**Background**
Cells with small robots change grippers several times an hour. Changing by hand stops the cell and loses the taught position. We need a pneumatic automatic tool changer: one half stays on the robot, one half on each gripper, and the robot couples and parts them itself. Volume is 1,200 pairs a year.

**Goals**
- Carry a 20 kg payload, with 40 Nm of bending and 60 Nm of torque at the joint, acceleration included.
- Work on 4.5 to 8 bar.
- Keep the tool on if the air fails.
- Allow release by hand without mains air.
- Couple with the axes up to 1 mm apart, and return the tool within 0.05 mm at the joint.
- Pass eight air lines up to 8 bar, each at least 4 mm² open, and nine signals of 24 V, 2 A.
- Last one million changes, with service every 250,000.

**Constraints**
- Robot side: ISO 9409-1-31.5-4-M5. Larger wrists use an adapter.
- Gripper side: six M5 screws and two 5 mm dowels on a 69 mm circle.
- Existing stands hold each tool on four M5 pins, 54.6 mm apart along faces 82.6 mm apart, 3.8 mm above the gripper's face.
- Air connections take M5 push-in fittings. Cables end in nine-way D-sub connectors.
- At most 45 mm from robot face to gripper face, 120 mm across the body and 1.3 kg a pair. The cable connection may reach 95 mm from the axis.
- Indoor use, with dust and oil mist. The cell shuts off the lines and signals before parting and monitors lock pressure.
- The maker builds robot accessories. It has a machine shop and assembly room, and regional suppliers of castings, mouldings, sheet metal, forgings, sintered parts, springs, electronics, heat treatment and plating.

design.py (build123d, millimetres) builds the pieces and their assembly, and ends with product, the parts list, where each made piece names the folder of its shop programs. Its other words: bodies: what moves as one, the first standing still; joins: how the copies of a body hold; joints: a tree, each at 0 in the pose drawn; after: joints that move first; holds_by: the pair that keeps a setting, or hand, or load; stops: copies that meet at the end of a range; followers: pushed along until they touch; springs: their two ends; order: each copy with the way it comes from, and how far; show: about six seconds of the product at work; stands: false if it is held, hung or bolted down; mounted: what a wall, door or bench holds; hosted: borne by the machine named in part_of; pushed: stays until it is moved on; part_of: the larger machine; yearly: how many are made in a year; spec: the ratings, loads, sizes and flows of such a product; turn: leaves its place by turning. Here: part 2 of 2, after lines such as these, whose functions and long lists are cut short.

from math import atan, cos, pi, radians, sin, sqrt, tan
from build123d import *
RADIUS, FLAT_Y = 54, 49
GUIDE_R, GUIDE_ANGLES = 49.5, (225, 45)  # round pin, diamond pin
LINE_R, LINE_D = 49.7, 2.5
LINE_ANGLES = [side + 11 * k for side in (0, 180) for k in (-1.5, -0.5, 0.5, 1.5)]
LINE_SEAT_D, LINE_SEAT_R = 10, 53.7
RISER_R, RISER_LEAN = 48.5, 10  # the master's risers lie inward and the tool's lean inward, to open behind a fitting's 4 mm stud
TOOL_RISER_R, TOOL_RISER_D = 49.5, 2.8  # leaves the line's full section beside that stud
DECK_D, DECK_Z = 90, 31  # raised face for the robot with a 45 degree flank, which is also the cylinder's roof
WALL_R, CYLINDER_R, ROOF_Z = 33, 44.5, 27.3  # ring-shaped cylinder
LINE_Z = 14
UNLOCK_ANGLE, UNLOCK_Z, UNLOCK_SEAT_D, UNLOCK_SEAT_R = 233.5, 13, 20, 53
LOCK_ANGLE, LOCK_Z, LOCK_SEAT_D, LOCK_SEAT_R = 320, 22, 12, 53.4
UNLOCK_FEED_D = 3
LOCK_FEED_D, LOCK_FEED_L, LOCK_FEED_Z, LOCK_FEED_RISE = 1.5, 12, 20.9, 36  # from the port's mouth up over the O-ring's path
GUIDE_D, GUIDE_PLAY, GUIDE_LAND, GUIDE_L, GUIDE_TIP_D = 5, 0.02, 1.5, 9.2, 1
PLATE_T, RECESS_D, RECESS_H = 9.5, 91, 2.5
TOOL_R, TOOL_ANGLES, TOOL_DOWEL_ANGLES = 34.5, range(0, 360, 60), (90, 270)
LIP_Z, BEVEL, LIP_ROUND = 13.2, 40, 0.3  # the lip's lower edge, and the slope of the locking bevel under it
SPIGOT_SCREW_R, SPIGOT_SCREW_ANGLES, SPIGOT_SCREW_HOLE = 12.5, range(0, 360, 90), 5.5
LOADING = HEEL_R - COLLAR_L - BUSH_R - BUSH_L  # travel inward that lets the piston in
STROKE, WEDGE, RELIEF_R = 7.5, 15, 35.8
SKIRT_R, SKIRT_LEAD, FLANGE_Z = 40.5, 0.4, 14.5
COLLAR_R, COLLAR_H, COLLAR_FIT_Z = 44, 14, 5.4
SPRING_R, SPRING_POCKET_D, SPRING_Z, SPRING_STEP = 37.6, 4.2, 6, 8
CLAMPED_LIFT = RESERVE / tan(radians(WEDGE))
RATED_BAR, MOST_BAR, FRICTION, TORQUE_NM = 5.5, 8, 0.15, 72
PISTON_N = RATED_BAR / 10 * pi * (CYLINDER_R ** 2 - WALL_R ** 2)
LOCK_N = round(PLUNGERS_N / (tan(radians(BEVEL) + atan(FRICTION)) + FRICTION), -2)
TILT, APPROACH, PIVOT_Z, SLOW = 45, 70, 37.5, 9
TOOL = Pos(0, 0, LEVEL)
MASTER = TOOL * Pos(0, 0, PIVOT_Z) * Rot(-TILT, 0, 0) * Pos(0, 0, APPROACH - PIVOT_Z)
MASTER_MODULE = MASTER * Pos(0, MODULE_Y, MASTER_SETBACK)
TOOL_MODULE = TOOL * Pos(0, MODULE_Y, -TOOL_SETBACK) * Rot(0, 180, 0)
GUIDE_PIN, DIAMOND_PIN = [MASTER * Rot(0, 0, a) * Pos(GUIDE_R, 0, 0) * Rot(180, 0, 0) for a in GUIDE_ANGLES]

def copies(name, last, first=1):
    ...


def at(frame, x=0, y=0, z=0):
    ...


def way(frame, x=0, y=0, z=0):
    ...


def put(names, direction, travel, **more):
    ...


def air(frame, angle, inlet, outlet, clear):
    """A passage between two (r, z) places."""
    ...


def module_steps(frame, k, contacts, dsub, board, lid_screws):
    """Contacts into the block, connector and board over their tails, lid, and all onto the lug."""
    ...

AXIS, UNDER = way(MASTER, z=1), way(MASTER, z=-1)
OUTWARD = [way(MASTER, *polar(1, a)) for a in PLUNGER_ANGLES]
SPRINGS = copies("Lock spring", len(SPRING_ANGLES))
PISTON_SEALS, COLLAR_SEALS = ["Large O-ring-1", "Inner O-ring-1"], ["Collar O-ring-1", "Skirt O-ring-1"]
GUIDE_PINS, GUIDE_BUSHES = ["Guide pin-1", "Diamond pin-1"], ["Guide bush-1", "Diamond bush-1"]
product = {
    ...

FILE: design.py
    "order": [
        {"put": ["Tool plate-1"]},
        put(GUIDE_BUSHES, [0, 0, 1], 10),
        put(["Spigot-1"], [0, 0, 1], 10),
        put(copies("Spigot screw", len(SPIGOT_SCREW_ANGLES)), [0, 0, 1], 30),
        *module_steps(TOOL_MODULE, 2, copies("Contact barrel", 9) + copies("Contact tip", 9), "Socket", "Tool board-1", "Black lid screw"),
        {"group": "master half", "steps": [
            {"put": ["Master body-1"]},
            *[put([f"{piece}-{k}"], out, 35) for piece in ("Plunger bush", "Plunger", "Cap") for k, out in enumerate(OUTWARD, 1)],
            put(["Index pin-1"], AXIS, 20),
            {"group": "sealed piston", "steps": [{"put": ["Piston-1"]}, put(PISTON_SEALS, AXIS, 10), put(SPRINGS, AXIS, 15)]},
            put(["@sealed piston"], UNDER, 30, aside={f"Plunger-{k}": [-LOADING * v for v in out] for k, out in enumerate(OUTWARD, 1)}),
            {"group": "sealed ring", "steps": [{"put": ["Face ring-1"]}, put(COLLAR_SEALS, AXIS, 15)]},
            put(["@sealed ring"], UNDER, 20),
            put(copies("Ring screw", 12), UNDER, 15),
            put(copies("Release plug", 2), AXIS, 10),
            put(GUIDE_PINS + copies("Blanking screw", 2), UNDER, 15),
            put(copies("Air seal", 8), UNDER, 10),
            *module_steps(MASTER_MODULE, 1, copies("Contact pad", 9), "Plug", "Master board-1", "Bright lid screw")]},
        put(["@master half"], [0, 0, 1], 30)],
    "show": [
        {"move": {"wrist.turn": TILT, "release": STROKE}, "seconds": 0.9},
        {"move": {"wrist.slide": SLOW - APPROACH}, "seconds": 0.7},
        {"move": {"wrist.slide": -APPROACH}, "seconds": 1.6},
        {"move": {"release": CLAMPED_LIFT}, "seconds": 1.2},
        {"move": {"release": STROKE}, "seconds": 0.4},
        {"move": {"wrist.slide": SLOW - APPROACH}, "seconds": 1.6},
        {"move": {"wrist.slide": 0}, "seconds": 0.6}],
    "spec": {
        "size": [2 * RADIUS, None, None],
        "grams": 1100,
        "volts": 24,
        "mates": [["Master body-1", "robot tool 31.5", at(MASTER, z=DECK_Z), AXIS], ["Tool plate-1", f"PCD {2 * TOOL_R:g}"],
                  ["Master body-1", "M5"], ["Tool plate-1", "M5"], ["Plug shell-1", "D-sub 9"], ["Socket shell-1", "D-sub 9"]],
        # The rating is that of the locking stroke; the unlock side gives 40 % of it
        "work": [{"drive": "release", "by": "fluid", "out": "release", "travel": STROKE, "rated": round(PISTON_N)}],
        "loads": [{"in": "Master body-1", "bar": MOST_BAR},
                  {"on": "Spigot-1", "newtons": round(LOCK_N * MOST_BAR / RATED_BAR), "way": [0, 0, 1], "at": at(TOOL, z=LIP_Z)},
                  *[{"on": pin, "newtons": round(TORQUE_NM * 500 / GUIDE_R), "way": way(frame, y=1), "at": at(frame, z=GUIDE_LAND / 2)}
                    for pin, frame in zip(GUIDE_PINS, (GUIDE_PIN, DIAMOND_PIN))]],
        "flows": [
            air(MASTER, LOCK_ANGLE, (LOCK_SEAT_R - 3, LOCK_Z), (SPRING_R + 5, ROOF_Z - 3), LOCK_FEED_D),
            {**air(MASTER, UNLOCK_ANGLE, (UNLOCK_SEAT_R - 3, UNLOCK_Z), (SKIRT_R + 2, COLLAR_H + 3), UNLOCK_FEED_D), "open": {"release": STROKE}},
            air(MASTER, LINE_ANGLES[0], (LINE_SEAT_R - 2, LINE_Z), (RISER_R, 4), LINE_D),
            air(TOOL, LINE_ANGLES[0], (TOOL_RISER_R, -1), (LINE_SEAT_R - 2, -PLATE_T / 2), LINE_D)]},
}
